We need a plug-in mains power supply for our blade chassis. Four sit side by side under the blades and share the load. A technician in the cold aisle must be able to change one while the others run: straight out of the front, one-handed, no tools, and they have to see which one has failed. Each gives 2500 W at 12 V on 200 to 240 V mains, and 1300 W on 100 to 120 V. Mains can sit 10% low, and the chassis inlet is rated 16 A. We'll build 100,000 a year. Aim for a build cost under $170, with $20 of that for metalwork. We have a normal electronics plant with board lines and a press shop, and regular suppliers for castings, machining, mouldings, extrusions, plating and windings.

The bay is fixed: 104 mm wide and 41 mm high inside. Its roof ends in a lip, 5 to 7 mm front to back and at least 2 mm high, with free space behind. The lip's back face is 574 mm ahead of the module's rear end. Seen from above with the rear towards you, the chassis has upright 3 mm bus bars 18.5 mm left and 2.9 mm right of centre, a 12-way signal socket 42 mm left, and a floating mains socket 28.2 mm right. That takes three 6.4 x 1.2 mm blades at 7.62 mm pitch, earth 1.2 mm longer. Together they need 60 N to mate.

Keep it under 4 kg. Nobody should need more than 60 N to seat it, and it must survive a 70 N tug on whatever they grab. Once locked, it may stand 45 mm ahead of the lip's back face. Aisle air reaches 35 °C and the exhaust must stay below 60 °C. I want 91% efficiency at full load, fan included, and 10 ms of ride-through. Safety rules want 6.4 mm creepage from mains to output, no fingers inside from the front, and the gap round the module mustn't leak radio noise.

**Design reasoning**

2500 W at 12 V is 208 A, and it leaves at the same end where the mains comes in. Everything has to fit a slot 41 mm high that also carries the cooling air. Those three facts shape most of what follows.

**Power that turns round inside the case**

Both power connectors are at the rear. I could run the mains wires to the front and let the power flow straight back. That means some 300 mm more wire, carrying unfiltered mains past the output stage. Instead the board is a U. Mains enters at the rear right, runs forward through the filter chokes and rectifier to the boost stage, crosses over, and comes back on the left through the bridge, transformers and output rectifiers. An earthed steel shield, 152 mm long, stands between the filter and the output.

For 10 ms at about 2700 W the bulk capacitors give up 27 J. Three of 390 µF at 400 V hold 94 J and sag to about 337 V. Two would sag to about 300 V, a wider range than I want to ask of the resonant stage. At 25 mm tall they leave 6.5 mm over their vents.

Diodes at the output would lose about 0.5 V x 208 A = 104 W. Four MOSFETs lose 9 W each, 36 W together. The extra 68 W would take total loss from 210 to 278 W and efficiency to 90%, below target, so the rectifiers are MOSFETs.

**208 A to the back**

Board copper alone won't do. Even 0.5 mm of copper over the full 95 mm width is 48 mm², shared between two poles and cut up by parts. I use tinned copper bars on edge, 2.5 x 24.5 mm: 61 mm² and 3.4 A/mm². They are blanked flat, without bends, and soldered by shouldered legs. The plus bar ends at isolating transistors on the board (not in the model yet) and a separate output bar carries on to the clip, so a dead module can't pull down the shared 12 V. Bought clips grip the chassis bars, and each is screwed to its bar with an M4.

**Air through a 40 mm slot**

At 210 W and a 20 K rise I need 210 / (1.15 x 1005 x 20) = 9.1 l/s. Two single-rotor 40 mm fans abreast would fit, but if one stops the other blows back through it. One counter-rotating fan, 40 x 56 mm, is rated 16.5 l/s free and 1600 Pa blocked. On a straight-line curve that leaves about 720 Pa at my flow. The case is 40 mm outside and 38 mm inside, so the fan stands flush in windows cut through top and floor. Its bracket fills the rest of the section and stops air going back round it.

The switches, diodes and rectifiers are screwed to aluminium sinks whose fins run along the flow. Three are 80 mm long and the mains rectifier's is 60 mm, all sawn from one extrusion, which helps the cost.

The front grille has 5 mm square holes on a 6.5 mm pitch, about 40% open, and a finger can't pass. Two lamps shine through it.

**Seating it with one hand**

The module weighs 31 N. To close the radio gap I put thin spring fingers on the top and both sides, nine and three plus three, at about 2 N each. The top fingers load the roof and the floor, so the rubbing faces carry 31 + 18 + 18 + 12 = 79 N. At a friction of 0.45 that is 36 N, and with the connectors 96 N. A straight push fails the 60 N limit.

A jackscrew would do it, but 5 mm at a 0.5 mm pitch is ten turns under load, and pulling the module out would still need a grip. I prefer a bail handle with cam teeth that push against the back of the bay's lip. The teeth bear 10.8 mm above the pivot and the middle of the bar is 35 mm from it, so 96 N becomes about 30 N along the bar's arc, before friction at pivots and lip. The teeth are undercut by 25°, so only their round noses bear. Raised 70°, they lie below the case's top and the module slides freely. A heel on the right arm then meets the lip and starts the handle down.

Shut, the bar rests on a post 18 mm in front of the grille, which leaves room for fingers, and a captive thumb screw locks it there in about seven light turns. Nothing springs the handle back; the hand does that. Raised, its teeth stop on ledges in the cover's walls and it becomes the grip for pulling the module out.

The handle is 3 mm S355, stamped and painted. It turns on shoulder rivets in the bezel, which is 2 mm steel because it carries the handle.

**A case that closes without a tube**

An aluminium tube would be light, but a 400 mm board with its wires would have to slide in blind, and every slot would be machined. At 100,000 a year, progressive dies make two folded shells of 1 mm galvanised steel cheaply: a tray that carries the board, plug and fan, and a cover that snaps over three catches a side. Going to 1.5 mm would add about 0.65 kg, most of my mass margin. The dies ask for one thickness per piece, inside radii of at least one thickness on the shells, and reliefs at the bends. Screws bite in collars drawn from the sheet, so there are no loose nuts at the seams.

The mains plug is moulded in flame-retardant PBT with pressed-in brass blades, gilt over nickel. Polycarbonate film, 0.5 mm thick, lines the floor under all but the board's low-voltage rear end, the side walls beside it and the top over the boost and bridge stages.

**Order of assembly**

Standoffs and earth stud are clinched into the tray, then the wired plug, earth lug, liner and lamps go in. The board is filled, soldered and tested on the bench, lowered in and held by seven screws, and the mains wires are clamped. The fan follows on its bracket. The cover, with its springs hooked in, snaps down. The bezel, with the handle riveted on, slides in from the front; the lamps sit on a tab of the tray, so it brings no wires. Sixteen identical M3x4 screws finish the case.

**Where it stands against the brief**

- 2500 W, 1300 W on low mains, load sharing and swapping with the others running: to be tested.
- Bay, lip and connector positions: met at nominal sizes. The case is 102 x 40 mm and the springs take up the gap, but the bezel's brow reaches 40.8 mm. That leaves only 0.2 mm under the lip, so its height must be gauged.
- Ahead of the lip's back face when locked: met, 36 mm to the thumb screw's end, of 45 mm allowed.
- Mass: met, 3.2 kg against 4 kg.
- Straight swap without tools: met, by thumb screw and handle. Failed unit visible: to be tested. An orange lamp shines through the grille, but it must be fed from the shared 12 V to light in a dead module.
- One-handed: met for unlocking, levering and sliding; missed at the very end, where 3.2 kg hangs some 300 mm behind the handle and wants a second hand. A sprung catch on the cover must stop the module at the lip while the bay still carries it, so that the same hand can shift to the case's balance point and thumb the catch free. Its place has to be worked out, and it costs a slot in the cover.
- Seating force: to be tested. I estimate up to 49 N with poor friction.
- 70 N tug: to be tested, and the weakest point. The handle's 3 x 8 mm bar sees at most 70 x 99 / 4 / 12 = 144 MPa against 355 MPa, but in 1.5 mm sheet the bezel's top corner may start to yield from about 52 N. The 2 mm sheet in bending gives 52 x (2 / 1.5)² = 92 N but makes the grille harder to punch, as its 1.5 mm webs are narrower than the sheet is thick. A sample with a punched grille must be pulled before the dies are cut.
- 16 A inlet: to be tested at 180 V, where 2710 / 180 = 15.1 A rests on the estimated loss. Missed at 90 V, where 1300 W at about 89% draws 16.2 A. A question for the buyer: may the rating drop to about 16 x 90 x 0.89 = 1280 W there, or can the inlet be cleared for more than 16 A? The 89% is a guess, so the draw must be measured before either figure is fixed.
- Efficiency: to be tested. 2500 / 2710 = 92%.
- Exhaust: to be tested. 55 °C if the fan delivers 9.1 l/s.
- Ride-through: to be tested, at 337 V with nominal capacitors.
- Creepage of 6.4 mm: to be checked on the finished board artwork.
- Fingers: met by the 5 mm grille, as a test finger is 12 mm thick.
- Radio leakage: to be tested.
- Cost: not costed. Quotes must show it under $170, with $20 of that for metalwork, before the dies are ordered. The snap-on cover, flat bars, common extrusion and single case screw serve it.

Two more points stay open. There is no flap against back-flow, so the fan runs from the shared 12 V even in a stopped module; if the fan itself dies, air can leak back through. What that does to the neighbours' exhaust must be measured; if it passes 60 °C, the rear vent needs a flap. And the bars' four legs beside the rectifiers carry 52 A each, 5.5 A/mm², over a few millimetres. Their solder joints' temperature has to be taken at full load, and legs added if they run hot.

The model below still lacks the catch and the isolating transistors. Next:

1. Draw both and try the catch one-handed; release waits for this.
2. Pull the sample of the bezel; release waits for this too.
3. Measure the draw at 90 V and settle the rating there with the buyer; the metalwork needn't wait.

design.py (build123d, millimetres) builds the pieces and their assembly, and ends with product, the parts list, where each made piece names the folder of its shop programs. Its other words: bodies: what moves as one, the first standing still; joins: how the copies of a body hold; joints: a tree, each at 0 in the pose drawn; after: joints that move first; holds_by: the pair that keeps a setting, or hand, or load; stops: copies that meet at the end of a range; cables: drawn only; order: each copy with the way it comes from, and how far; show: about six seconds of the product at work; comes_out: pulls right out; part_of: the larger machine; yearly: how many are made in a year; spec: the ratings, loads, sizes and flows of such a product; tools: tool points with their payload. Part 1 of 2:

FILE: design.py
"""Hot-swap AC power supply for a blade chassis, 2500 W. The connectors lie at y = 0, the handle at +y."""
import math
from build123d import *

W, H = 102, 40
T, R = 1, 1  # sheet, inside bend radius
BEND = T + R
JOG = T / math.tan(math.radians(30))  # run of a joggle
STEP_X, STEP_Y = 3, 13.5  # the set-back half of the rear end
COVER_END, NOSE_W, NOSE_Y = 568.8, 95, 555
WALL_END, CHIN_Y, CHIN_Z = 563, 549, 12  # the walls' front edge and its sloping foot
KEY_Y, KEY_Z = 561, (19.5, 23.5)  # the bezel's tabs, in notches of that edge
TRAY_H = 13.5
CATCH_Y, CATCH_Z = (127, 218, 384), 6.4
SLOT_L, SLOT_H = 8.4, 2
CATCH_W, CATCH_RISE = 7, 20
WALL_HOLES = [(19, 7, 1.6), (265.5, 7, 1.6), (557, 12, 2.5)]  # y, z, diameter
VENT_X, VENT_Z, VENT_HOLE, VENT_PITCH = 29.2, 27.8, 3.6, 5.6
PAD_X, PAD_Y, PAD_W, PAD_L, PAD_SINK = -43.8, 66.3, 7, 14, 0.6
FILM = 0.5  # liners and pads
CLINCH = 0.08  # self-clinching parts bite into the sheet with a knurl and a groove, drawn as an interference

# Fan and its bracket
FAN_X, FAN_Y, FAN_S, FAN_L, FAN_BORE, FAN_HUB = -6.5, 439.5, 40, 56, 38, 22
FAN_FLANGES = [(-24.5, 7), (0, 20), (24.5, 7)]  # place, thickness
FAN_PITCH = 32  # the standard hole pattern of 40 mm fans
BRACKET_Y = FAN_Y - FAN_L / 2 - T / 2
LIPS = [(-41.3, -27.6, -13), (-16.3, 5.5, -7), (15, 40, 14)]  # from x, to x, reach along y
LIP_W = 5.3
BUSH_X, BUSH_Z, BUSH_D, BUSH_SLOT = -42.5, 28, 8, 3.2  # wires are laid in from the side, with their plugs on

# Grounding strips
STRIP_Y, STRIP_T, STRIP_R = 538.3, 0.07, 0.4
FINGER_PITCH, FINGER_W, TOP_FINGERS, SIDE_FINGERS = 9.8, 5, 9, 3
STRIP_LAND, STRIP_SLOT, STRIP_RISE, STRIP_HOOK = 8.4, 1.4, 1.6, 0.5

# Bezel and handle
FACE_Y, BROW = 579, 0.8  # the bezel's top stands proud of the case
BEZEL_T, BEZEL_R, BEZEL_COLLAR_H, TAIL_Z = 2, 1.2, 1.3, (5, 16)  # it carries the handle
GRILLE_HOLE, GRILLE_PITCH, GRILLE_Z = 5, 6.5, 20.9  # over 40% of the face is open
PIVOT_Y, PIVOT_Z, BOSS_R = 572, 31.5, 7.8
HANDLE_T, HANDLE_R, SWING = 3, 2.5, 70
TOOTH_R, TOOTH_BACK, TOOTH_TIP = 12, 3, 5.6  # the cam tooth's tip and upright back, from the pivot, and its width
UNDERCUT = 25  # only the tooth's round nose bears on the bay's lip, so that it pushes straight and does not wedge
HEEL_R = 11  # on the right arm, behind the bezel's corner; it meets the bay's lip and starts the handle
BAR_Z, BAR_H = 5, 8
POST_L, BOW = 20, 35  # the bar bows out at this angle and shuts on a tapped post, which leaves room for fingers
BAR_Y = FACE_Y - BEZEL_T + POST_L
LOCK_Z, LOCK_REACH, LOCK_TRAVEL, FERRULE_D, FERRULE_L, EYE_R = GRILLE_Z - 2 * GRILLE_PITCH, 3.5, 4, 5.6, 6, 7.2
RIVET_HEAD, RIVET_D, RIVET_TAIL, PIVOT_HOLE = 6, 4.3, 3, 4.6
LAMP_X, LAMP_Z = (-6 * GRILLE_PITCH, -5 * GRILLE_PITCH), GRILLE_Z - GRILLE_PITCH  # they shine through the grille
LAMP_TAB, LAMP_Y, WIRE_CLIP = (LAMP_X[0] - 3.5, LAMP_X[1] + 3.5), 574.3, (-42, 480)  # the base carries them and their wires

PLUG_X, PLUG_Z, PLUG_W, PLUG_H, PLUG_L = 28.2, 10, 40, 16, 25.5
PLUG_Y = 31  # the wall that it is screwed to
PLUG_MOUTH, PLUG_WEB, PLUG_SCREWS = 10, 3, 31
GUIDE_DEEP, LEAD_IN = 14, 0.6  # the chassis' guide pins enter 4 mm before the earth blade meets
BLADE_PITCH, BLADE_W, BLADE_T, BLADE_TAIL, BARB = 7.62, 6.4, 1.2, 21, 0.25
STUD, LUG_T = (36, 45), 1.6  # the earth stud and its ring terminal
CLIP_X, CLIP_Y, CLIP_W, CLIP_L = (-18.5, 2.9), 4.5, 9, 20
CLIP_BOLT = CLIP_L + 5  # from the clip's mouth to the screw that draws its tail onto the bar

# Main board
BOARD_W, BOARD_T, BOARD_Z, BOARD_REAR = 95, 2, 5, 6.5
BOARD_END, BOARD_STEP = 405, (7, 52)
BOARD_TOP = BOARD_Z + BOARD_T
MOUNTS = [(-32, 30), (42.5, 57), (-42.5, 116), (42.5, 228), (-42.5, 288), (-42.5, 400), (42.5, 400)]
SINK_L, SHORT_SINK_L, SINK_H, SPINE = 80, 60, 29, 5
FIN_L, FIN_T, FIN_PITCH, FINS, SCREW_GAP = 13, 1, 3.1, (6, 3), 3.8  # fins below and above the gap for the screws' tips
DEVICE_Z, DEVICE_Y, RECTIFIER_Y, SINK_INSET, SINK_TAP = 19.9, (28.5, 9.5, -9.5, -28.5), 4, 4, 7.5
DEVICE_T, DEVICE_WASHER, CLIP_WASHER = 5, 0.6, 1  # JEDEC TO-247; DIN 6796 M3 and M4
BUS_T, BUS_H, BUS_LIFT, BUS_LEG, PLUS_X = 2.5, 26, 1.5, 3.8, -13.5  # 61 mm2 for 208 A, clear of the board's copper
BUS_MID = (BUS_H + BUS_LIFT) / 2
CAN_D, CAN_H = 35, 25  # 6.5 mm stay free over their vents
TAP_LEGS = [143, 162, 181, 200]  # beside the output rectifiers
BUS_LEGS = {"Return bar": [*range(32, 113, 10), *TAP_LEGS], "Plus bar": [*range(42, 103, 10), *TAP_LEGS], "Output bar": [*range(32, 73, 10)]}
SHIELD_X, SHIELD_Y, SHIELD_L, SHIELD_LEGS = 11.5, 141, 152, (-70, -4, 62)
CARD_L, BOOST_CARD_L, CARD_H, CARD_T = 84, 22, 29, 1.6  # upright daughter cards
TERMINAL, TERMINAL_PITCH, FAN_PLUG, LAMP_PLUG = (28.5, 60.5), 9.52, (-29, 104), (-29, 94)  # where the wires land
PIN_PITCH, PIN_RISE, HEADER_ROWS = 2.54, 2.8, {"Card header": 16, "Boost header": 7}


def seat(x, y, turn=0):
    return Location((x, y, BOARD_TOP), (0, 0, turn))


def spot(place, point):
    """Where a point of a seated part lies on the board."""
    return tuple((place * Pos(point)).position)[:2]


def grid(xs, ys):
    return [(x, y) for y in ys for x in xs]


def row(pitch, count):
    return [(k - (count - 1) / 2) * pitch for k in range(count)]


# Where the large parts stand on the main board
SINKS = [seat(14.5, 360, 180), seat(-3.5, 276), seat(-29, 162, 180)]  # boost, full bridge, output rectifiers
SHORT_SINK = seat(28.5, 271)
RECTIFIER = SHORT_SINK * Pos(0, RECTIFIER_Y)  # its body is insulated, and sits on thermal grease
BOOST, BRIDGE, OUTPUT = ([sink * Pos(-FILM, y) for y in DEVICE_Y] for sink in SINKS)
SEATS = {
    "Filter choke": [seat(30.5, 131), seat(30.5, 187)], "Mains rectifier": [RECTIFIER],
    "Boost choke": [seat(35, 341), seat(35, 379)], "Boost switch": BOOST[::3], "Boost diode": BOOST[1:3],
    "Bulk capacitor": [seat(-30, 344 + y) for y in row(CAN_D + 1, 3)], "Bridge switch": BRIDGE,
    "Resonant choke": [seat(1, 224)], "Main transformer": [seat(-1, y) for y in TAP_LEGS[::2]],
    "Standby transformer": [seat(-30, 235)], "Gate transformer": [seat(-30, 257), seat(-30, 276)], "Current transformer": [seat(4.3, 116.5)],
    "Output rectifier": OUTPUT, "Return bar": [seat(CLIP_X[0], 0)], "Plus bar": [seat(PLUS_X, 0)],
    "Output bar": [seat(CLIP_X[1], 0)], "Filter shield": [seat(SHIELD_X, SHIELD_Y)],
    "Card header": [seat(-43, 68)], "Boost header": [seat(40, 313.5)], "Signal plug": [seat(-42, 15)]}
# Their leads: the hole's width and length, and its places in the order of the pin numbers
TO247 = (1.6, 1.6, grid([-2.4], [5.45, 0, -5.45]))  # JEDEC TO-247
LEADS = {
    "Filter choke": (1.9, 1.9, grid([-7], [-9, 9]) + grid([7], [-9, 9])), "Mains rectifier": (1.6, 1.6, grid([-2.7], [12.5, 2.5, -5, -12.5])),
    "Boost choke": (1.9, 1.9, grid([7, -7], [0])), "Boost switch": TO247, "Boost diode": (1.6, 1.6, TO247[2][::2]),
    "Bulk capacitor": (2, 2, grid([0], [5, -5])), "Bridge switch": TO247,
    "Resonant choke": (1.9, 1.9, grid([4, -4], [5])),
    "Main transformer": (2.6, 2.6, grid([6], [10, -10]) + grid([-8.5], [12, 7.5, 2.2, -2.2, -7.5, -12])),
    "Standby transformer": (1, 1, grid([7], row(4.5, 4)) + grid([-7], row(9, 2))),
    "Gate transformer": (1, 1, grid([6], row(4.5, 4)) + grid([-6], row(9, 2))), "Output rectifier": TO247,
    "Current transformer": (1.4, 1.4, grid(row(5, 2), [5.5]) + grid(row(3, 2), [-5.5])),
    **{bar: (2.9, 5.6, grid([0], legs)) for bar, legs in BUS_LEGS.items()},
    "Filter shield": (1.4, 4.2, grid([0], SHIELD_LEGS)),
    **{header: (1, 1, grid([PIN_PITCH / 2, 1.5 * PIN_PITCH], row(PIN_PITCH, rows))) for header, rows in HEADER_ROWS.items()},
    "Signal plug": (1, 1, grid(row(PIN_PITCH, 2), row(PIN_PITCH, 6)))}
CARD_PINS = {header: [(y, PIN_RISE + x) for x, y in LEADS[header][2]] for header in HEADER_ROWS}
CARD_NETS = {"Card header": "SB SB GND GND PSON PWOK SDA SCL SHARE ADDR SENSE ORGATE +12V OUT LAMP1 LAMP2 TACH FANPWM TEMP BARTEMP "
                            "CTA CTB MAINSOK REPORT AUX GND GND TAP SRA SRB DRIVEA DRIVEB",
             "Boost header": "LINEA LINEB HOT RECT- LED1 LED2 VSENSE PGND INRUSH VCC G1 PGND PGND G2"}
SINK_FEET = [spot(sink, (SPINE / 2, y)) for sink, length in [*((s, SINK_L) for s in SINKS), (SHORT_SINK, SHORT_SINK_L)]
             for y in row(length - 2 * SINK_INSET, 2)]

# Countersunk case screws; each place has its z pointing out of the case
SHIELD_SCREWS = [Pos(33, y, H) for y in (75, 149, 207)]
REAR_SCREWS = [Pos(12, 25.7, H), Pos(29.6, 19.3, H)]
SEAM_SCREWS = [Pos(-35.7, 402, H), Pos(35, 421, H)]
BEZEL_SCREWS = [Pos(x, 565, H) for x in (-27, 7, 41)]
SIDE_SCREWS = [Location((side * W / 2, 549.8, 9.3), (0, side * 90, 0)) for side in (-1, 1)]
FOOT_SCREWS = [Location((x, 418, 0), (180, 0, 0)) for x in (-38, 38)]
CHIN_SCREWS = [Location((x, 556, 0), (180, 0, 0)) for x in (-22, 22)]
COVER_SCREWS = SHIELD_SCREWS + REAR_SCREWS + SEAM_SCREWS + BEZEL_SCREWS + SIDE_SCREWS
SCREW_L, SCREW_HEAD, SCREW_SINK, SCREW_HOLE, COLLAR_H = 4, 5.5, 0.9, 4.2, 1.1
FAN_SCREWS = [(FAN_X + x, (H - FAN_PITCH) / 2) for x in row(FAN_PITCH, 2)]  # through its lower holes; the cover's tabs hold its top
STRIPS = [Pos(0, STRIP_Y, H), *(Location((side * W / 2, STRIP_Y, H / 2), (0, side * 90, 0)) for side in (-1, 1))]
UP = (Align.CENTER, Align.CENTER, Align.MIN)
DOWN = (Align.CENTER, Align.CENTER, Align.MAX)


def fold(plane, start, end, *points, t=T, r=R):
    """Sheet bent along the points of its middle line, from start to end along the plane's normal."""
    with BuildSketch(plane.offset(start)) as section:
        with BuildLine():
            FilletPolyline(*points, radius=r + t / 2)
        trace(line_width=t)
    extrude(section.sketch, amount=end - start, dir=plane.z_dir)


def block(x, y, z, mode=Mode.ADD):
    """A box between two values on each axis."""
    with Locations((sum(x) / 2, sum(y) / 2, sum(z) / 2)):
        Box(*(abs(b - a) for a, b in (x, y, z)), mode=mode)


def notch(x, y, z):
    block(x, y, z, Mode.SUBTRACT)


def pegs(places, d, start, end, mode=Mode.ADD):
    """Cylinders along the z of each place."""
    with Locations(*places), Locations((0, 0, (start + end) / 2)):
        Cylinder(d / 2, abs(end - start), mode=mode)


def bores(places, d, start, end):
    pegs(places, d, start, end, Mode.SUBTRACT)


def countersinks(places):
    with Locations(*places):
        CounterSinkHole(SCREW_HOLE / 2, SCREW_HEAD / 2, T, 90)


def collars(places, t=T, h=COLLAR_H):
    """Drawn collars, tapped M3, in the sheet that lies under the case."""
    pegs(places, 3 + t, -T - t, -T - t - h)
    bores(places, 3, -T, -T - t - h)


def leads(piece):
    hole, _, places = LEADS[piece]
    pegs(places, hole - 0.3, -BOARD_T - 1.5, 1)


def across(y):
    """The upright plane at y, with x and z as its axes; its normal points to -y."""
    return Plane.XZ.offset(-y)


def fan_window():
    with BuildSketch() as window:
        with Locations((FAN_X, FAN_Y)):
            Rectangle(24.4, FAN_L)
        for y, thick in FAN_FLANGES:
            with Locations((FAN_X, FAN_Y + y)):
                Rectangle(FAN_S + 2, thick + 0.4)
        fillet(window.vertices(), 0.8)
    return window.sketch


def make_cover():
    x, z, vent_end = W / 2 - T / 2, H - T / 2, STEP_Y + BEND
    with BuildPart() as cover:
        fold(Plane.XZ, -COVER_END, 0, (-x, 0), (-x, z), (x, z), (x, 0))
        # stepped rear end with the vent
        notch((STEP_X, W), (0, STEP_Y), (0, H))
        notch((STEP_X, W), (0, vent_end + 0.5), (H - BEND, H))
        notch((W / 2 - BEND, W), (0, vent_end + 1.5), (H - BEND, H))
        fold(Plane.YZ, 8.5, W / 2 - BEND, (vent_end + 1, z), (STEP_Y + T / 2, z), (STEP_Y + T / 2, PLUG_Z + PLUG_H / 2 + 0.2))
        # front corners: room for the handle, the ledge that stops its teeth, and a flared notch for the bezel's tab
        low, high = KEY_Z[0] - 0.05, KEY_Z[1] + 0.05
        swing = math.radians(SWING)
        ledge = [(y, PIVOT_Z + ((PIVOT_Y - y) * math.cos(swing) - TOOTH_BACK) / math.sin(swing)) for y in (NOSE_Y + 4, WALL_END)]
        key = [(WALL_END, high + 0.6), (WALL_END - 1, high), (KEY_Y - BEZEL_T, high), (KEY_Y - BEZEL_T, low), (WALL_END - 1, low), (WALL_END, low - 0.6)]
        for side in (-1, 1):
            with BuildSketch(Plane.YZ.offset(side * NOSE_W / 2)) as corner:
                Polygon((CHIN_Y - 1, -1), (FACE_Y, -1), (FACE_Y, H + 1), (NOSE_Y, H + 1), (NOSE_Y, H - 3),
                        *ledge, *key, (WALL_END, CHIN_Z), align=None)
                fillet(corner.vertices().filter_by(lambda v: 0 < v.Y < H), 0.5)
            extrude(amount=5, dir=(side, 0, 0), mode=Mode.SUBTRACT)
        # recess for the edge pad, with a relief at each end
        for height, mode in ((H - T, Mode.ADD), (H, Mode.SUBTRACT)):
            with BuildSketch(Plane.XY.offset(height)), Locations((PAD_X, PAD_Y)):
                RectangleRounded(PAD_W + 2 * PAD_SINK, PAD_L + 2 * PAD_SINK, 1 + PAD_SINK)
            extrude(amount=-PAD_SINK, taper=45, mode=mode)
        for y in row(PAD_L + 2, 2):
            notch((-W / 2, BEND - W / 2), (PAD_Y + y - 0.7, PAD_Y + y + 0.7), (H - BEND, H))
        # fan window, with slots for the bracket's lips and two tabs before the fan
        with BuildSketch(Plane.XY.offset(H)):
            add(fan_window())
            for left, right, way in [(LIPS[0][0], LIPS[1][1], -1), (LIPS[2][0] - 2, LIPS[2][1], 1)]:
                with Locations(((left + right) / 2, BRACKET_Y + way * (LIP_W - 0.7) / 2)):
                    RectangleRounded(right - left + 0.6, LIP_W + 0.7, 0.5)
        extrude(amount=-T, mode=Mode.SUBTRACT)
        y = FAN_Y + FAN_L / 2 + 0.2
        for tab in (FAN_X - 16.8, FAN_X + 16.8):
            notch((tab - 4.2, tab + 4.2), (y - 1, y + BEND + 0.5), (H - T, H))
            fold(Plane.YZ, tab - 3.2, tab + 3.2, (y + BEND + 1, z), (y + T / 2, z), (y + T / 2, H - 5))
        # slots for the base's catches, and tooling holes
        with BuildSketch(Plane.YZ):
            with Locations(*grid(CATCH_Y, [CATCH_Z])):
                RectangleRounded(SLOT_L, SLOT_H, 0.5)
            for y, height, d in WALL_HOLES:
                with Locations((y, height)):
                    Circle(d / 2)
        extrude(amount=W, both=True, mode=Mode.SUBTRACT)
        # slots for the grounding strips
        for place, count in zip(STRIPS, (TOP_FINGERS, SIDE_FINGERS, SIDE_FINGERS)):
            with BuildSketch(Plane(place)):
                with GridLocations(FINGER_PITCH, STRIP_LAND + STRIP_SLOT, count, 2):
                    Rectangle(FINGER_W + 0.4, STRIP_SLOT)
            extrude(amount=-T, mode=Mode.SUBTRACT)
        countersinks(COVER_SCREWS)
        with BuildSketch(across(STEP_Y)):
            with Locations((VENT_X, VENT_Z)), GridLocations(VENT_PITCH, VENT_PITCH, 7, 3):
                RectangleRounded(VENT_HOLE, VENT_HOLE, 0.5)
        extrude(amount=-T, mode=Mode.SUBTRACT)
    return cover.part


CATCHES = [Plane((side * (W / 2 - T), y, CATCH_Z), (0, -side, 0), (side, 0, 0)).location for side in (-1, 1) for y in CATCH_Y]
LAMPS = [Location((x, LAMP_Y - T - 1, LAMP_Z), (-90, 0, 0)) for x in LAMP_X]


def make_base():
    x, wall_y = W / 2 - 1.5 * T, PLUG_Y + T / 2
    with BuildPart() as base:
        fold(Plane.XZ, -WALL_END, 0, (-x, TRAY_H), (-x, T / 2), (x, T / 2), (x, TRAY_H))
        # the wall that carries the mains plug and the cover's rear screws
        notch((STEP_X, W), (0, PLUG_Y + BEND + 1), (0, H))
        fold(Plane.YZ, PLUG_X - PLUG_W / 2, PLUG_X + PLUG_W / 2 - 1.4, (PLUG_Y + 4, T / 2), (wall_y, T / 2), (wall_y, H - 1.5 * T), (STEP_Y + BEND, H - 1.5 * T))
        with BuildSketch(across(PLUG_Y)):
            with Locations((PLUG_X, PLUG_Z + 0.5)):
                RectangleRounded(23, 12.6, 1)
            with Locations((PLUG_X - 0.7, VENT_Z - 0.5)), GridLocations(18, 0, 2, 1):
                RectangleRounded(15.5, 15, 1)
            with Locations((PLUG_X, PLUG_Z)), GridLocations(PLUG_SCREWS, 0, 2, 1):
                Circle(1.6)
        extrude(amount=-T, mode=Mode.SUBTRACT)
        # the walls drop at the front, under the side strips' hooks and the bezel's tails
        for side in (-1, 1):
            with BuildSketch(Plane.YZ.offset(side * (NOSE_W / 2 - 0.5))):
                Polygon((CHIN_Y, 0), (FACE_Y, 0), (FACE_Y, H), (STRIP_Y - 7, H), (STRIP_Y - 7, TAIL_Z[0] - 0.3), (CHIN_Y, TAIL_Z[0] - 0.3), align=None)
            extrude(amount=5, dir=(side, 0, 0), mode=Mode.SUBTRACT)
        extrude(fan_window(), amount=T, mode=Mode.SUBTRACT)
        # a tab holds the lamps behind the grille, so that the bezel goes on without wires
        fold(Plane.YZ, *LAMP_TAB, (WALL_END - 1, T / 2), (LAMP_Y - T / 2, T / 2), (LAMP_Y - T / 2, LAMP_Z + 3.5))
        bores(LAMPS, 3.1, 1, 1 + T)
        # lanced catches: the cover's walls ride down their slopes and snap under their tips
        with Locations(*CATCHES):
            Box(CATCH_W + 0.1, SLOT_H, T, align=DOWN, mode=Mode.SUBTRACT)
            with Locations(Location((0, -SLOT_H / 2, -T / 2), (CATCH_RISE, 0, 0)) * Pos(0, SLOT_H / 2 - 0.15)):
                Box(CATCH_W, SLOT_H + 0.1, T)
        bores(MOUNTS, 4.2, 0, T)  # for M3 self-clinching standoffs
        bores([STUD], 4, 0, T)  # for the M4 self-clinching earth stud
        collars(REAR_SCREWS)
        countersinks(FOOT_SCREWS + CHIN_SCREWS)
    return base.part

def make_fan_bracket():
    y, z, half = BRACKET_Y, H - T / 2, W / 2 - 3.2
    with BuildPart() as bracket:
        # the wall follows the case, so that air cannot go back round the fan
        for reach, low, high in [(half, T, H - T), (W / 2 - 2 * T - 0.3, 6, H - BEND), (W / 2 - T - 0.3, TRAY_H + 0.5, H - BEND)]:
            block((-reach, reach), (y - T / 2, y + T / 2), (low, high))
        # lips stand flush in the cover's slots, and their tongues joggle down under it
        notch((LIPS[0][0] - 1, LIPS[1][1] + 1), (y - T, y + T), (H - BEND - 0.5, H))
        notch((LIPS[2][0] - 1, LIPS[2][1] + 1), (y - T, y + T), (H - BEND - 0.5, H))
        for left, right, reach in LIPS:
            way = math.copysign(1, reach)
            fold(Plane.YZ, left, right, (y, H - 4), (y, z), (y + way * 3, z), (y + way * (3 + JOG), z - T), (y + reach, z - T))
        fold(Plane.YZ, LIPS[0][1], LIPS[1][0], (y, H - 4), (y, z), (y - 2.1, z))
        block((LIPS[0][1] + 1, LIPS[1][0] - 1), (y - 2, y - LIP_W + 0.5), (H - T, H))
        # feet
        for left, right in ((-half, FAN_X - 23), (FAN_X + 23, half)):
            notch((left - 1, right + 1), (y - T, y + T), (0, T + BEND + 0.5))
            fold(Plane.YZ, left, right, (y, 5), (y, 1.5 * T), (y + 12, 1.5 * T))
        with BuildSketch(across(y)):
            with Locations((FAN_X, H / 2)):
                Circle(FAN_BORE / 2)
                Rectangle(FAN_S, 32, mode=Mode.INTERSECT)
            with Locations(*FAN_SCREWS):
                Circle(1.7)
            with Locations((BUSH_X, BUSH_Z)):
                Circle(BUSH_D / 2)
                Rectangle(2 * BUSH_D, BUSH_SLOT, align=(Align.MAX, Align.CENTER))
        extrude(amount=T, both=True, mode=Mode.SUBTRACT)
        collars(SEAM_SCREWS + FOOT_SCREWS)
    return bracket.part

def make_bezel():
    t, sheet = BEZEL_T, {"t": BEZEL_T, "r": BEZEL_R}
    x, y, z, corner = NOSE_W / 2 - t / 2, FACE_Y - t / 2, H + BROW - t / 2, 2 * t
    jog, under, floor = COVER_END + 1, H - T - t / 2, T + t / 2
    with BuildPart() as bezel:
        fold(Plane.YZ, -NOSE_W / 2, NOSE_W / 2, (560.5, under), (jog, under), (jog + T + BROW, z), (FACE_Y - corner, z), **sheet)
        fold(Plane.YZ, corner - NOSE_W / 2, NOSE_W / 2 - corner, (y - 3.5, z), (y, z), (y, floor), (551, floor), **sheet)
        fold(Plane.XY, T + corner, H - corner, (-x, NOSE_Y + 1), (-x, y), (x, y), (x, NOSE_Y + 1), **sheet)
        reliefs = [(side * (NOSE_W / 2 - corner), y, H - corner) for side in (-1, 1)]
        fillet([bezel.edges().sort_by_distance(relief)[0] for relief in reliefs], 0.7)
        notch((-W, LAMP_TAB[1] + 1), (NOSE_Y - 5, LAMP_Y + 0.5), (0, T + t))  # it slides round the lamps' tab
        # each ear passes the handle's load to the cover's wall, by a tab and by a tail that joggles out to the side screw
        notch((-W, W), (NOSE_Y, WALL_END + 1), (T + 2 * t, KEY_Z[1] + 2))
        for side in (-1, 1):
            ear, wall = side * x, side * (W / 2 - T - t / 2)
            fold(Plane.XY, *KEY_Z, (ear, WALL_END + 2), (ear, KEY_Y), (side * W / 2, KEY_Y), **sheet)
            fold(Plane.XY, *TAIL_Z, (ear, WALL_END + 2), (ear, WALL_END - 2), (wall, NOSE_Y + 1), (wall, STRIP_Y + 6.5), **sheet)
        bores([Location((0, PIVOT_Y, PIVOT_Z), (0, 90, 0))], RIVET_TAIL + 0.1, -W, W)
        collars(BEZEL_SCREWS + CHIN_SCREWS + SIDE_SCREWS, t, BEZEL_COLLAR_H)
        with BuildSketch(across(FACE_Y)):  # grille, and the seat of the M3 self-clinching post
            cells = grid(row(GRILLE_PITCH, 13), [GRILLE_Z + z for z in row(GRILLE_PITCH, 5)])
            corners = [cells[-13], cells[-1]]  # round, where the pivots' load passes to the top
            with Locations(*[(x, z) for x, z in cells if (x, z) not in corners and (abs(x) > EYE_R or z > LOCK_Z + 1)]):
                RectangleRounded(GRILLE_HOLE, GRILLE_HOLE, 0.5)
            with Locations((0, LOCK_Z), *corners):
                Circle(2.1)
        extrude(amount=t, mode=Mode.SUBTRACT)
    return bezel.part


ARMS = [Location((side * W / 2, 0, 0), (0, side * 90, 0)) for side in (-1, 1)]


def cam_tooth(reach):
    with BuildSketch() as tooth:
        nose, root = TOOTH_TIP - TOOTH_BACK, BOSS_R - 2
        Polygon((-TOOTH_BACK, root), (nose - (reach - root) * math.tan(math.radians(UNDERCUT)), root), (nose, reach), (-TOOTH_BACK, reach), align=None)
        fillet(tooth.vertices().group_by(Axis.Y)[-1], 1.2)
    return tooth.sketch


def make_handle():
    """A bail about its pivot axis. Heel and tooth straddle the bay's lip, a strip of its roof 5 to 7 mm wide, like two teeth of a pinion."""
    x, face, low = W / 2 - HANDLE_T / 2, BAR_Y - PIVOT_Y, BAR_Z - PIVOT_Z
    y, front, knee = face + HANDLE_T / 2, 4, 5.8
    grip = x - (y - knee) * math.tan(math.radians(BOW))
    with BuildPart() as handle:
        fold(Plane.XY, low, low + BAR_H, (-x, 0), (-x, knee), (-grip, y), (grip, y), (x, knee), (x, 0), t=HANDLE_T, r=HANDLE_R)
        for side in (-1, 1):
            with BuildSketch(Plane.YZ.offset(side * x)) as arm:
                Polygon((-5.5, low), (front, low), (front, low + BAR_H + 3), (BOSS_R - 0.2, -1.5), (-5.5, 0), align=None)
                Circle(BOSS_R)
                add(cam_tooth(TOOTH_R))
                if side > 0:
                    add(cam_tooth(HEEL_R), rotation=-SWING)
                fillet(arm.vertices().filter_by(lambda v: v.Y > 1 and math.hypot(v.X, v.Y) < BOSS_R + 0.1), 1)
                fillet(arm.vertices().group_by(Axis.Y)[0].sort_by(Axis.X)[0], 3)
            extrude(amount=HANDLE_T / 2, both=True)
        with BuildSketch(across(face)), Locations((0, LOCK_Z - PIVOT_Z)):  # the bar's eye for the thumb screw
            Circle(EYE_R)
        extrude(amount=-HANDLE_T)
        bores([Location((0, face, LOCK_Z - PIVOT_Z), (-90, 0, 0))], FERRULE_D, 0, HANDLE_T)
        with Locations(*ARMS):
            CounterSinkHole(PIVOT_HOLE / 2, RIVET_HEAD / 2 + 0.2, HANDLE_T, 90)
    return handle.part


def rivet_profile(staked):
    shoulder, head, body, tail = -(W - NOSE_W) / 2, RIVET_HEAD / 2, RIVET_D / 2, RIVET_TAIL / 2
    grip = shoulder - BEZEL_T
    end = [(tail, grip), (1.4 * tail, grip), (1.4 * tail, grip - 0.8), (0, grip - 0.8)] if staked else [(tail, grip - 1.57), (0, grip - 1.57)]
    return [(0, -0.6), (1.4, 0), (head, 0), (head, -0.1), (body, body - head - 0.1), (body, shoulder), (tail, shoulder), *end]


def make_pivot_rivet(staked=True):
    """A countersunk shoulder rivet; its tail is spun over inside the bezel."""
    with BuildPart() as rivet:
        with BuildSketch(Plane.XZ):
            Polygon(*rivet_profile(staked), align=None)
        revolve(axis=Axis.Z)
    return rivet.part


def make_strip(count):
    """An arched spring whose fingers hook round the land between two rows of slots."""
    leg, hook, half = STRIP_LAND / 2 + 0.5, -T - STRIP_T / 2, (count - 1) * FINGER_PITCH / 2 + FINGER_W / 2
    side = [(STRIP_LAND / 2 - STRIP_HOOK, hook), (leg, hook), (leg, -0.12), (1.2, STRIP_RISE)]
    with BuildPart() as strip:
        fold(Plane.YZ, -half, half, *side, *[(-y, z) for y, z in reversed(side)], t=STRIP_T, r=STRIP_R)
        with BuildSketch():
            with GridLocations(FINGER_PITCH, STRIP_LAND + 1, count - 1, 2):
                Rectangle(FINGER_PITCH - FINGER_W, 2.4)
            with Locations((0, -3)), GridLocations(FINGER_PITCH, 0, count - 1, 1):
                Rectangle(0.6, 4.6)
            with Locations((0, 3)), GridLocations(FINGER_PITCH, 0, count, 1):
                Rectangle(0.6, 4.6)
        extrude(amount=3, both=True, mode=Mode.SUBTRACT)
    return strip.part


def make_top_strip():
    return make_strip(TOP_FINGERS)


def make_side_strip():
    return make_strip(SIDE_FINGERS)


def make_edge_pad():
    with BuildPart() as pad:
        with BuildSketch():
            RectangleRounded(PAD_W, PAD_L, 1)
        extrude(amount=FILM)
    return pad.part


def make_floor_liner():
    x, z = W / 2 - 2 * T - FILM / 2, T + FILM / 2
    with BuildPart() as liner:
        fold(Plane.XZ, -BOARD_END - 1, 1 - BOARD_STEP[1], (-x, H - 3), (-x, z), (x, z), (x, H - 3), t=FILM, r=R - FILM)
        bores(MOUNTS[1:], 5, 0, 2 * T)
    return liner.part


def make_top_liner():
    with BuildPart() as liner:
        with BuildSketch():
            RectangleRounded(BOARD_W, 177, 2)
        extrude(amount=FILM)
    return liner.part


def make_plug_housing():
    """About its back face; the mouth opens to -y."""
    back, blind, inside = PLUG_L - PLUG_MOUTH - PLUG_WEB, PLUG_L - GUIDE_DEEP - 1.5, PLUG_H - 4
    with BuildPart() as housing:
        with BuildSketch(Plane.XZ):
            RectangleRounded(PLUG_W, PLUG_H, 1.2)
        extrude(amount=PLUG_L, taper=0.6)
        with BuildSketch(across(-PLUG_L)):  # the blades' shroud
            RectangleRounded(25, inside, 0.8)
        extrude(amount=-PLUG_MOUTH, taper=1, mode=Mode.SUBTRACT)
        with BuildSketch(across(-PLUG_L)), GridLocations(32.2, 0, 2, 1):  # guide pockets
            RectangleRounded(3.6, inside, 0.8)
        extrude(amount=-GUIDE_DEEP, taper=1, mode=Mode.SUBTRACT)
        with BuildSketch(Plane.XZ):  # a cell for each tail
            RectangleRounded(5.8, inside, 0.8)
            with GridLocations(2 * BLADE_PITCH + 1.6, 0, 2, 1):
                RectangleRounded(7.4, inside, 0.8)
        extrude(amount=back, taper=1, mode=Mode.SUBTRACT)
        with BuildSketch(Plane.XZ), GridLocations(32, 9, 2, 2):  # coring round the screws
            RectangleRounded(4, 3.2, 0.8)
        extrude(amount=blind, taper=1, mode=Mode.SUBTRACT)
        fillet(housing.edges().filter_by_position(Axis.Y, PLUG_MOUTH - PLUG_L - 0.01, 0.01 - blind).filter_by(Plane.XZ), 0.5)
        chamfer([edge for mouth in housing.faces().sort_by(Axis.Y)[0].inner_wires() for edge in mouth.edges()], LEAD_IN)
        with BuildSketch(Plane.XZ), GridLocations(PLUG_SCREWS, 0, 2, 1):
            Circle(1.22)
        extrude(amount=blind, taper=0.6, mode=Mode.SUBTRACT)
        with BuildSketch(across(-back)), GridLocations(BLADE_PITCH, 0, 3, 1):
            Rectangle(BLADE_T - 0.06, BLADE_W - 0.06)
        extrude(amount=PLUG_WEB, mode=Mode.SUBTRACT)
    return housing.part


def make_blade(reach):
    """Its shoulder bears on the housing's web, and barbs lock behind it; the 2.5 mm2 wire is soldered into the tail."""
    w = BLADE_W / 2
    side = [(w - 0.6, -reach), (w, 0.8 - reach), (w, -1.8), (w + 1, -1.8), (w + 1, 0), (w, 0),
            (w, PLUG_WEB + 0.1), (w + BARB, PLUG_WEB + 0.1), (w - 0.15, PLUG_WEB + 3), (w - 0.15, BLADE_TAIL)]
    with BuildPart() as blade:
        with BuildSketch():
            Polygon(*side, *[(-x, y) for x, y in reversed(side)], align=None)
            with Locations((0, BLADE_TAIL - 3.1)):
                Circle(1.2, mode=Mode.SUBTRACT)
        extrude(amount=BLADE_T)
    return blade.part


def make_mains_blade():
    return make_blade(PLUG_MOUTH - 1.4)


def make_earth_blade():
    return make_blade(PLUG_MOUTH - 0.2)


def board_outline():
    (left, right), half, end = CLIP_X, CLIP_W / 2 + 0.2, CLIP_Y + CLIP_L + 0.5
    return [(-BOARD_W / 2, BOARD_REAR), (left - half, BOARD_REAR), (left - half, end), (left + half, end), (left + half, BOARD_REAR),
            (right - half, BOARD_REAR), (right - half, end), (BOARD_STEP[0], end), BOARD_STEP, (BOARD_W / 2, BOARD_STEP[1]),
            (BOARD_W / 2, BOARD_END), (-BOARD_W / 2, BOARD_END)]


def make_main_board():
    with BuildPart() as board:
        with BuildSketch() as plan:
            Polygon(*board_outline(), align=None)
            fillet(plan.vertices(), 1)
            with Locations(*MOUNTS, *SINK_FEET):
                Circle(1.6, mode=Mode.SUBTRACT)
            for piece, (w, l, places) in LEADS.items():
                with Locations(*[spot(s, p) for s in SEATS[piece] for p in places]):
                    Circle(w / 2, mode=Mode.SUBTRACT) if w == l else SlotOverall(l, w, 90, mode=Mode.SUBTRACT)
        extrude(amount=BOARD_T)
    return board.part


def make_card(length, header):
    with BuildPart() as card:
        with BuildSketch():
            RectangleRounded(length, CARD_H, 1, align=(Align.CENTER, Align.MIN))
            with Locations(*CARD_PINS[header]):
                Circle(0.5, mode=Mode.SUBTRACT)
        extrude(amount=CARD_T)
    return card.part


def make_control_card():
    return make_card(CARD_L, "Card header")


def make_boost_card():
    return make_card(BOOST_CARD_L, "Boost header")


def sink_section():
    """Only the spine stands on the board, on bare laminate; the lowest fin is 1.5 mm clear of it."""
    below = [DEVICE_Z - SCREW_GAP / 2 - FIN_T - k * FIN_PITCH for k in range(FINS[0])]
    above = [SINK_H - FIN_T - k * FIN_PITCH for k in range(FINS[1])]
    with BuildSketch() as section:
        Rectangle(SPINE, SINK_H, align=Align.MIN)
        with Locations(*grid([0], below + above)):
            Rectangle(SPINE + FIN_L, FIN_T, align=Align.MIN)
        fillet(section.vertices(), 0.4)
    return section.sketch


def make_sink(length, devices):
    with BuildPart() as sink:
        with BuildSketch(Plane.XZ):
            add(sink_section())
        extrude(amount=length / 2, both=True)
        bores([Location((0, y, DEVICE_Z), (0, 90, 0)) for y in devices], 3, 0, SPINE)
        feet = grid([SPINE / 2], row(length - 2 * SINK_INSET, 2))
        bores(feet, 3, 0, SINK_TAP)
        bores(feet, 2.5, 0, SINK_TAP + 1.5)
    return sink.part


def make_heat_sink():
    return make_sink(SINK_L, DEVICE_Y)


def make_rectifier_sink():
    return make_sink(SHORT_SINK_L, [RECTIFIER_Y])


def make_thermal_pad():
    with BuildPart() as pad:
        with BuildSketch():
            RectangleRounded(SINK_L, SINK_H, 1, align=(Align.CENTER, Align.MIN))
            with Locations(*grid(DEVICE_Y, [DEVICE_Z])):
                Circle(1.6, mode=Mode.SUBTRACT)
        extrude(amount=FILM)
    return pad.part


def make_bar(name, start, bolts=()):
    """It stands on edge, on shouldered legs that are soldered through the board."""
    legs = BUS_LEGS[name]
    with BuildPart() as bar:
        with BuildSketch(Plane.YZ) as outline:
            with Locations((start, BUS_LIFT)):
                Rectangle(legs[-1] + 3.2 - start, BUS_H - BUS_LIFT, align=Align.MIN)
            with Locations(*grid(legs, [0])):
                Rectangle(6.4, BUS_H / 2, align=(Align.CENTER, Align.MIN))
                Rectangle(BUS_LEG, 8)
            fillet(outline.vertices().filter_by(lambda v: not -1 < v.Y < BUS_H - 1), 1.25)
            for y in bolts:  # for an M4 self-clinching nut
                with Locations((y, BUS_MID)):
                    Circle(2.7, mode=Mode.SUBTRACT)
        extrude(amount=BUS_T / 2, both=True)
    return bar.part


def make_return_bar():
    return make_bar("Return bar", CLIP_Y + 14, [CLIP_Y + CLIP_BOLT])


def make_plus_bar():
    return make_bar("Plus bar", BUS_LEGS["Plus bar"][0] - 3.2)


def make_output_bar():
    return make_bar("Output bar", CLIP_Y + 14, [CLIP_Y + CLIP_BOLT])


def make_bar_liner():
    """It keeps the plus bar off the return bar."""
    first, *_, last = BUS_LEGS["Plus bar"]
    with BuildPart() as liner:
        with BuildSketch(), Locations(((first + last) / 2, BUS_MID)):
            RectangleRounded(last - first + 7, BUS_H - BUS_LIFT + 1, 1)
        extrude(amount=FILM)
    return liner.part


def make_filter_shield():
    """An earthed wall between the mains filter and the output; its flange takes three cover screws."""
    z = H - 1.5 * T
    with BuildPart() as shield:
        fold(Plane.XZ, -SHIELD_Y - SHIELD_L / 2, SHIELD_L / 2 - SHIELD_Y, (SHIELD_X, BOARD_TOP), (SHIELD_X, z), (39, z))
        with Locations(*[(SHIELD_X, SHIELD_Y + y, BOARD_TOP) for y in SHIELD_LEGS]):
            Box(T, 3, BOARD_T + 1.5, align=DOWN)
        collars(SHIELD_SCREWS)
    return shield.part


# Bought parts, by their outlines, without windings, springs or the recesses of pan heads
def make_case_screw():
    with BuildPart() as screw:
        with BuildSketch(Plane.XZ):
            Polygon((0, 0), (SCREW_HEAD / 2, 0), (SCREW_HEAD / 2 - SCREW_SINK, -SCREW_SINK), (1.5, -SCREW_SINK), (1.5, -SCREW_L), (0, -SCREW_L), align=None)
        revolve(axis=Axis.Z)
        with BuildSketch():
            Rectangle(3, 0.8)
            Rectangle(0.8, 3)
        extrude(amount=-1.2, mode=Mode.SUBTRACT)
    return screw.part


def make_pan_screw(d, length, head=5.6, height=2.4):
    with BuildPart() as screw:
        Cylinder(head / 2, height, align=UP)
        fillet(screw.edges().sort_by(Axis.Z)[-1], 1.2)
        Cylinder(d / 2, length, align=DOWN)
    return screw.part


def make_ring(outside, bore, length):
    with BuildPart() as ring:
        Cylinder(outside / 2, length, align=UP)
        if bore:
            Hole(bore / 2)
    return ring.part


def make_nut(d, flats, height):
    with BuildPart() as nut:
        with BuildSketch():
            RegularPolygon(flats / 2, 6, major_radius=False)
            Circle(d / 2, mode=Mode.SUBTRACT)
        extrude(amount=height)
    return nut.part


def make_clinch_nut():
    with BuildPart() as nut:
        Cylinder(3.95, 2, align=UP)
        Cylinder((5.4 + CLINCH) / 2, 0.9, align=DOWN)
        Hole(2)
    return nut.part


def make_ferrule():
    with BuildPart() as ferrule:
        Cylinder((FERRULE_D + CLINCH) / 2, HANDLE_T, align=DOWN)
        Cylinder(4, FERRULE_L, align=UP)
        Hole(1.65)
    return ferrule.part


def make_thumb_screw():
    with BuildPart() as screw:
        with BuildSketch(Plane.XY.offset(1)):
            Circle(5.5)
            with PolarLocations(5.7, 18):
                Circle(0.55, mode=Mode.SUBTRACT)
        extrude(amount=FERRULE_L + 3)
        bores([(0, 0)], 8.3, 0, FERRULE_L)
        pegs([(0, 0)], 3, -HANDLE_T - LOCK_REACH, FERRULE_L)
    return screw.part


def make_lamp():
    with BuildPart() as lamp:
        Cylinder(1.5, 5.2, align=UP)
        fillet(lamp.edges().sort_by(Axis.Z)[-1], 1.4)
        Cylinder(1.9, 1, align=UP)
        Box(3, 0.5, 4, align=DOWN)
    return lamp.part


def make_cable_bush():
    """A slit grommet."""
    with BuildPart() as bush:
        Cylinder(BUSH_D / 2 + 2, T + 3.6)
        fillet(bush.edges().filter_by(GeomType.CIRCLE), 1)
        Cylinder(BUSH_D, T, mode=Mode.SUBTRACT)
        Cylinder(BUSH_D / 2, T)
        Hole(2.5)
        notch((-BUSH_D, 0), (-0.1, 0.1), (-BUSH_D, BUSH_D))
    return bush.part


def make_wire_clip():
    with BuildPart() as clip:
        Box(10, 14, 1.5, align=UP)
        fold(Plane.XZ, -3, 3, (-3.5, 1), (-3.5, 4.5), (3.5, 4.5))
    return clip.part


def make_earth_lug():
    with BuildPart() as lug:
        Cylinder(4, LUG_T, align=UP)
        block((0, 8), (-2.1, 2.1), (0, LUG_T))
        Hole(2.15)
        barrel = [Location((7, 0, 2.1), (0, 90, 0))]
        pegs(barrel, 4.1, 0, 7)
        bores(barrel, 2.6, 1, 7)
    return lug.part


def make_fan_frame():
    """Its axis is z; air flows toward +z."""
    with BuildPart() as frame:
        Cylinder(FAN_S / 2 + 0.7, FAN_L)
        Box(FAN_S, FAN_S, FAN_L, mode=Mode.INTERSECT)
        for z, thick in FAN_FLANGES:
            with BuildSketch(Plane.XY.offset(z)):
                RectangleRounded(FAN_S, FAN_S, 1.5)
            extrude(amount=thick / 2, both=True)
        Hole(FAN_BORE / 2)
        bores(grid(row(FAN_PITCH, 2), row(FAN_PITCH, 2)), 3.5, -FAN_L, FAN_L)
        Cylinder(FAN_HUB / 2, 8)
        with PolarLocations(15, 3):
            Box(9, 1.5, 8)
        Cylinder(1.5, 40)
    return frame.part


def make_fan_rotor(blades, lean):
    with BuildPart() as rotor:
        with PolarLocations(15, blades):
            Box(10, 20, 1, rotation=(lean, 0, 0))
        Cylinder(FAN_BORE / 2 - 0.5, 22, mode=Mode.INTERSECT)
        Cylinder(FAN_HUB / 2, 22)
        Hole(1.55)
    return rotor.part

def make_toroid(piece, outside, width):
    with BuildPart() as choke:
        with BuildSketch(Plane.XY.offset(outside / 2 + 1)), Locations((0, outside / 2 - 4.5)):
            RectangleRounded(width, 9, 3.5)
        revolve(axis=Axis((0, 0, outside / 2 + 1), (1, 0, 0)))
        Box(width, outside - 4, 2, align=UP)
        leads(piece)
    return choke.part


def make_transformer(piece, w, l, h):
    with BuildPart() as transformer:
        Box(w, l, 2.5, align=UP)  # bobbin
        Box(0.6 * w, l, h, align=UP)  # ferrite
        pegs([(0, 0)], 0.9 * min(w, l), 0.2 * h, 0.82 * h)  # winding
        leads(piece)
    return transformer.part


def make_device(piece, wide=16, top=6.2):
    """A power semiconductor with its back on x = 0; the sizes given are those of a TO-247."""
    with BuildPart() as device:
        block((-DEVICE_T, 0), (-wide / 2, wide / 2), (DEVICE_Z + top - 21, DEVICE_Z + top))
        bores([Location((0, 0, DEVICE_Z), (0, 90, 0))], 3.5, -DEVICE_T, 0)
        pegs(LEADS[piece][2], 1.3, -BOARD_T - 1.5, DEVICE_Z + top - 21)
    return device.part


def make_bulk_capacitor():
    with BuildPart() as can:
        Cylinder(CAN_D / 2, CAN_H, align=UP)
        fillet(can.edges().filter_by(GeomType.CIRCLE), 1.2)
        leads("Bulk capacitor")
    return can.part


def make_header(piece):
    with BuildPart() as header:
        block((0, 2 * PIN_PITCH), row(HEADER_ROWS[piece] * PIN_PITCH, 2), (0, PIN_PITCH))
        with BuildSketch(*[across(y) for y in row(PIN_PITCH, HEADER_ROWS[piece])]):
            for x in (PIN_PITCH / 2, 1.5 * PIN_PITCH):
                with BuildLine():
                    FilletPolyline((x, -BOARD_T - 1.5), (x, x + PIN_RISE), (-CARD_T - 1.4, x + PIN_RISE), radius=0.6)
                trace(line_width=0.64)
        extrude(amount=0.32, both=True)
    return header.part


BOLT = Location((0, CLIP_BOLT, BUS_MID), (0, -90, 0))

def make_clip_housing():
    """About the foot of its mouth, level with the board's top; it takes an upright bus bar 3 mm thick."""
    with BuildPart() as housing:
        with BuildSketch(Plane.XY.offset(-4)):
            RectangleRounded(CLIP_W, CLIP_L, 0.4, align=(Align.CENTER, Align.MIN))
            Polygon((-3.4, 0), (3.4, 0), (1.7, 2.5), (1.7, 12), (-1.7, 12), (-1.7, 2.5), align=None, mode=Mode.SUBTRACT)
        extrude(amount=BUS_H + 6)
        notch((-2.72, 2.72), (3.5, CLIP_L), (0, BUS_H))
        notch((-1.5 * BUS_T, 0), (12, CLIP_L), (BUS_LIFT, BUS_H))
    return housing.part


def make_clip_contact():
    """The bar's end butts against its back; its tail is screwed to the bar's side, clear of the board."""
    with BuildPart() as contact:
        block((-2.75, 2.75), (3.5, 14), (0, BUS_H))
        notch((-1.4, 1.4), (0, 12), (0, BUS_H))
        block((-1.5 * BUS_T, -BUS_T / 2), (12, CLIP_BOLT + 5), (BUS_LIFT, BUS_H))
        bores([BOLT], 4.5, 0, 2 * BUS_T)
    return contact.part


def make_signal_plug():
    with BuildPart() as plug:
        block((-4.5, 4.5), (-9.5, 7), (0, 6.5))
        block((0.8, 12), (-15, -8.7), (-4.8, 0))
        block((-4.5, 4.5), (-9.5, -8.7), (-4.8, 0))
        leads("Signal plug")
    return plug.part


def make_signal_wafer():
    with BuildPart() as wafer:
        block((-0.8, 0.8), (-15, -9.5), (-4, 5.5))
        chamfer(wafer.edges().filter_by(Axis.Z).group_by(Axis.Y)[0], 0.4)
    return wafer.part


PIVOT = Pos(0, PIVOT_Y, PIVOT_Z)
LOCK = Location((0, BAR_Y + HANDLE_T, LOCK_Z), (-90, 0, 0))
FAN = Location((FAN_X, FAN_Y, H / 2), (90, 0, 0))
BLADE_Y = PLUG_Y - PLUG_L + PLUG_MOUTH
BLADE_X = [PLUG_X + x for x in row(BLADE_PITCH, 3)]  # earth, line, neutral
BLADES = [Location((x - BLADE_T / 2, BLADE_Y, PLUG_Z), (0, 90, 0)) for x in BLADE_X]
CLIPS = [seat(x, CLIP_Y) for x in CLIP_X]
DEVICE_FACES = [place * Location((-DEVICE_T, 0, DEVICE_Z), (0, -90, 0)) for place in BOOST + BRIDGE + OUTPUT + [RECTIFIER]]
CARD = Plane.YZ.offset(-CARD_T).location  # a card's place on its header

if __name__ == "__main__":
    rivet, side_strip, sink, pad, blade = make_pivot_rivet(), make_side_strip(), make_heat_sink(), make_thermal_pad(), make_mains_blade()
    case_screw, tapping = make_case_screw(), make_pan_screw(2.9, 9.5, 5.4)
    m3x6, m3x8, m3x12, m3x60 = (make_pan_screw(3, length) for length in (6, 8, 12, 60))
    standoff, lamp, to247, can = make_ring(4.2, 3, BOARD_Z), make_lamp(), make_device("Boost switch"), make_bulk_capacitor()
    filter_choke, boost_choke = make_toroid("Filter choke", 26, 19), make_toroid("Boost choke", 29, 21)
    transformer, gate_transformer = make_transformer("Main transformer", 22, 36, 29), make_transformer("Gate transformer", 15, 17, 13)
    clip, contact, clinch_nut, m4x8 = make_clip_housing(), make_clip_contact(), make_clinch_nut(), make_pan_screw(4, 8, 8, 3.1)
    device_washer, clip_washer = make_ring(7, 3.2, DEVICE_WASHER), make_ring(9, 4.3, CLIP_WASHER)
    assembly = Compound(children=[
        Pos() * make_base(),  # Base-1
        Pos() * make_cover(),  # Cover-1
        Pos() * make_bezel(),  # Bezel-1
        Pos() * make_fan_bracket(),  # Fan bracket-1
        PIVOT * make_handle(),  # Handle-1
        *[PIVOT * arm * rivet for arm in ARMS],  # Pivot rivet
        LOCK * make_ferrule(),  # Screw ferrule-1
        LOCK * make_thumb_screw(),  # Thumb screw-1
        Location((0, FACE_Y - BEZEL_T, LOCK_Z), (-90, 0, 0)) * make_ring(4.2 + CLINCH, 3, POST_L),  # Lock nut-1
        LAMPS[0] * lamp,  # Power lamp-1
        LAMPS[1] * lamp,  # Fault lamp-1
        Pos(*WIRE_CLIP, T) * make_wire_clip(),  # Wire clip-1
        STRIPS[0] * make_top_strip(),  # Top strip-1
        *[place * side_strip for place in STRIPS[1:]],  # Side strip
        Pos(PAD_X, PAD_Y, H - PAD_SINK) * make_edge_pad(),  # Edge pad-1
        *[place * case_screw for place in COVER_SCREWS + FOOT_SCREWS + CHIN_SCREWS],  # Case screw
        FAN * make_fan_frame(),  # Fan frame-1
        FAN * Pos(0, 0, -15.5) * make_fan_rotor(5, 50),  # Front rotor-1
        FAN * Pos(0, 0, 15.5) * make_fan_rotor(4, -50),  # Rear rotor-1
        *[Location((x, BRACKET_Y - T / 2, z), (90, 0, 0)) * m3x60 for x, z in FAN_SCREWS],  # Fan screw
        *[Location((x, FAN_Y + FAN_L / 2, z), (-90, 0, 0)) * make_nut(3, 5.5, 2.4) for x, z in FAN_SCREWS],  # Fan nut
        Location((BUSH_X, BRACKET_Y, BUSH_Z), (90, 0, 0)) * make_cable_bush(),  # Cable bush-1
        Pos(PLUG_X, PLUG_Y, PLUG_Z) * make_plug_housing(),  # Plug housing-1
        BLADES[0] * make_earth_blade(),  # Earth blade-1
        *[place * blade for place in BLADES[1:]],  # Mains blade
        *[Location((PLUG_X + x, PLUG_Y + T, PLUG_Z), (-90, 0, 0)) * tapping for x in row(PLUG_SCREWS, 2)],  # Plug screw
        Pos(STUD) * make_ring(4, 0, 8),  # Earth stud-1
        Location((*STUD, T), (0, 0, 180)) * make_earth_lug(),  # Earth lug-1
        Pos(*STUD, T + LUG_T) * make_ring(8, 4.3, 0.5),  # Toothed washer-1
        Pos(*STUD, T + LUG_T + 0.5) * make_nut(4, 7, 3.2),  # Earth nut-1
        Pos() * make_floor_liner(),  # Floor liner-1
        Pos(0, 307.5, H - T - FILM) * make_top_liner(),  # Top liner-1
        *[Pos(place) * standoff for place in MOUNTS],  # Standoff
        Pos(0, 0, BOARD_Z) * make_main_board(),  # Main board-1
        *[seat(*place) * m3x6 for place in MOUNTS],  # Board screw
        SEATS["Card header"][0] * CARD * make_control_card(),  # Control card-1
        SEATS["Card header"][0] * make_header("Card header"),  # Card header-1
        SEATS["Boost header"][0] * CARD * make_boost_card(),  # Boost card-1
        SEATS["Boost header"][0] * make_header("Boost header"),  # Boost header-1
        Pos() * make_filter_shield(),  # Filter shield-1
        *[place * sink for place in SINKS],  # Heat sink
        SHORT_SINK * make_rectifier_sink(),  # Rectifier sink-1
        *[place * Plane.YZ.offset(-FILM).location * pad for place in SINKS],  # Thermal pad
        *[Location((*foot, BOARD_Z), (180, 0, 0)) * m3x8 for foot in SINK_FEET],  # Sink screw
        *[place * to247 for place in SEATS["Boost switch"]],  # Boost switch
        *[place * make_device("Boost diode") for place in SEATS["Boost diode"]],  # Boost diode
        *[place * to247 for place in SEATS["Bridge switch"]],  # Bridge switch
        *[place * to247 for place in SEATS["Output rectifier"]],  # Output rectifier
        RECTIFIER * make_device("Mains rectifier", 30, 9),  # Mains rectifier-1
        *[place * device_washer for place in DEVICE_FACES],  # Device washer
        *[place * Pos(0, 0, DEVICE_WASHER) * m3x12 for place in DEVICE_FACES],  # Device screw
        *[place * filter_choke for place in SEATS["Filter choke"]],  # Filter choke
        *[place * boost_choke for place in SEATS["Boost choke"]],  # Boost choke
        *[place * can for place in SEATS["Bulk capacitor"]],  # Bulk capacitor
        SEATS["Resonant choke"][0] * make_transformer("Resonant choke", 18, 20, 22),  # Resonant choke-1
        *[place * transformer for place in SEATS["Main transformer"]],  # Main transformer
        SEATS["Standby transformer"][0] * make_transformer("Standby transformer", 18, 20, 18),  # Standby transformer-1
        *[place * gate_transformer for place in SEATS["Gate transformer"]],  # Gate transformer
        SEATS["Current transformer"][0] * make_transformer("Current transformer", 10, 14, 12),  # Current transformer-1
        SEATS["Return bar"][0] * make_return_bar(),  # Return bar-1
        SEATS["Plus bar"][0] * make_plus_bar(),  # Plus bar-1
        SEATS["Plus bar"][0] * Plane.YZ.offset(-BUS_T / 2 - FILM).location * make_bar_liner(),  # Bar liner-1
        SEATS["Output bar"][0] * make_output_bar(),  # Output bar-1
        *[place * clip for place in CLIPS],  # Clip housing
        *[place * contact for place in CLIPS],  # Clip contact
        *[place * BOLT * Rot(180, 0, 0) * Pos(0, 0, BUS_T / 2) * clinch_nut for place in CLIPS],  # Clip nut
        *[place * BOLT * Pos(0, 0, 1.5 * BUS_T) * clip_washer for place in CLIPS],  # Clip washer
        *[place * BOLT * Pos(0, 0, 1.5 * BUS_T + CLIP_WASHER) * m4x8 for place in CLIPS],  # Clip screw
        SEATS["Signal plug"][0] * make_signal_plug(),  # Signal plug-1
        SEATS["Signal plug"][0] * make_signal_wafer(),  # Signal wafer-1
    ])


def made(name, material, finish, **more):
    return {name: {"folder": name.lower().replace(" ", "_"), "material": material, "finish": finish, **more}}


def bought(name, what, material, finish, grams, **more):
    return {name: {"bought": what, "material": material, "finish": finish, "grams": grams, **more}}


def copies(name, last, first=1):
    return [f"{name}-{k}" for k in range(first, last + 1)]


def put(names, way, travel):
    return {"put": names, "from": way, "travel": travel}


def sink_group(name, sink, pad, devices, last, first, way):
    steps = (pad, devices, copies("Device washer", last, first), copies("Device screw", last, first))
    return {"group": name, "steps": [{"put": [sink]}, *[put(step, [way, 0, 0], 15) for step in steps if step]]}


def bar_group(name, bar, k):
    return {"group": name, "steps": [{"put": [bar]}, put([f"Clip nut-{k}"], RIGHT, 10), put([f"Clip housing-{k}", f"Clip contact-{k}"], REAR, 25),
                                     put([f"Clip washer-{k}"], LEFT, 10), put([f"Clip screw-{k}"], LEFT, 15)]}


def cable(d, finish, *points):
    """Through points (x, y, z, direction) of the frame."""
    return {"d": d, "finish": finish, "through": [["frame", list(p[:3]), list(p[3])] for p in points]}
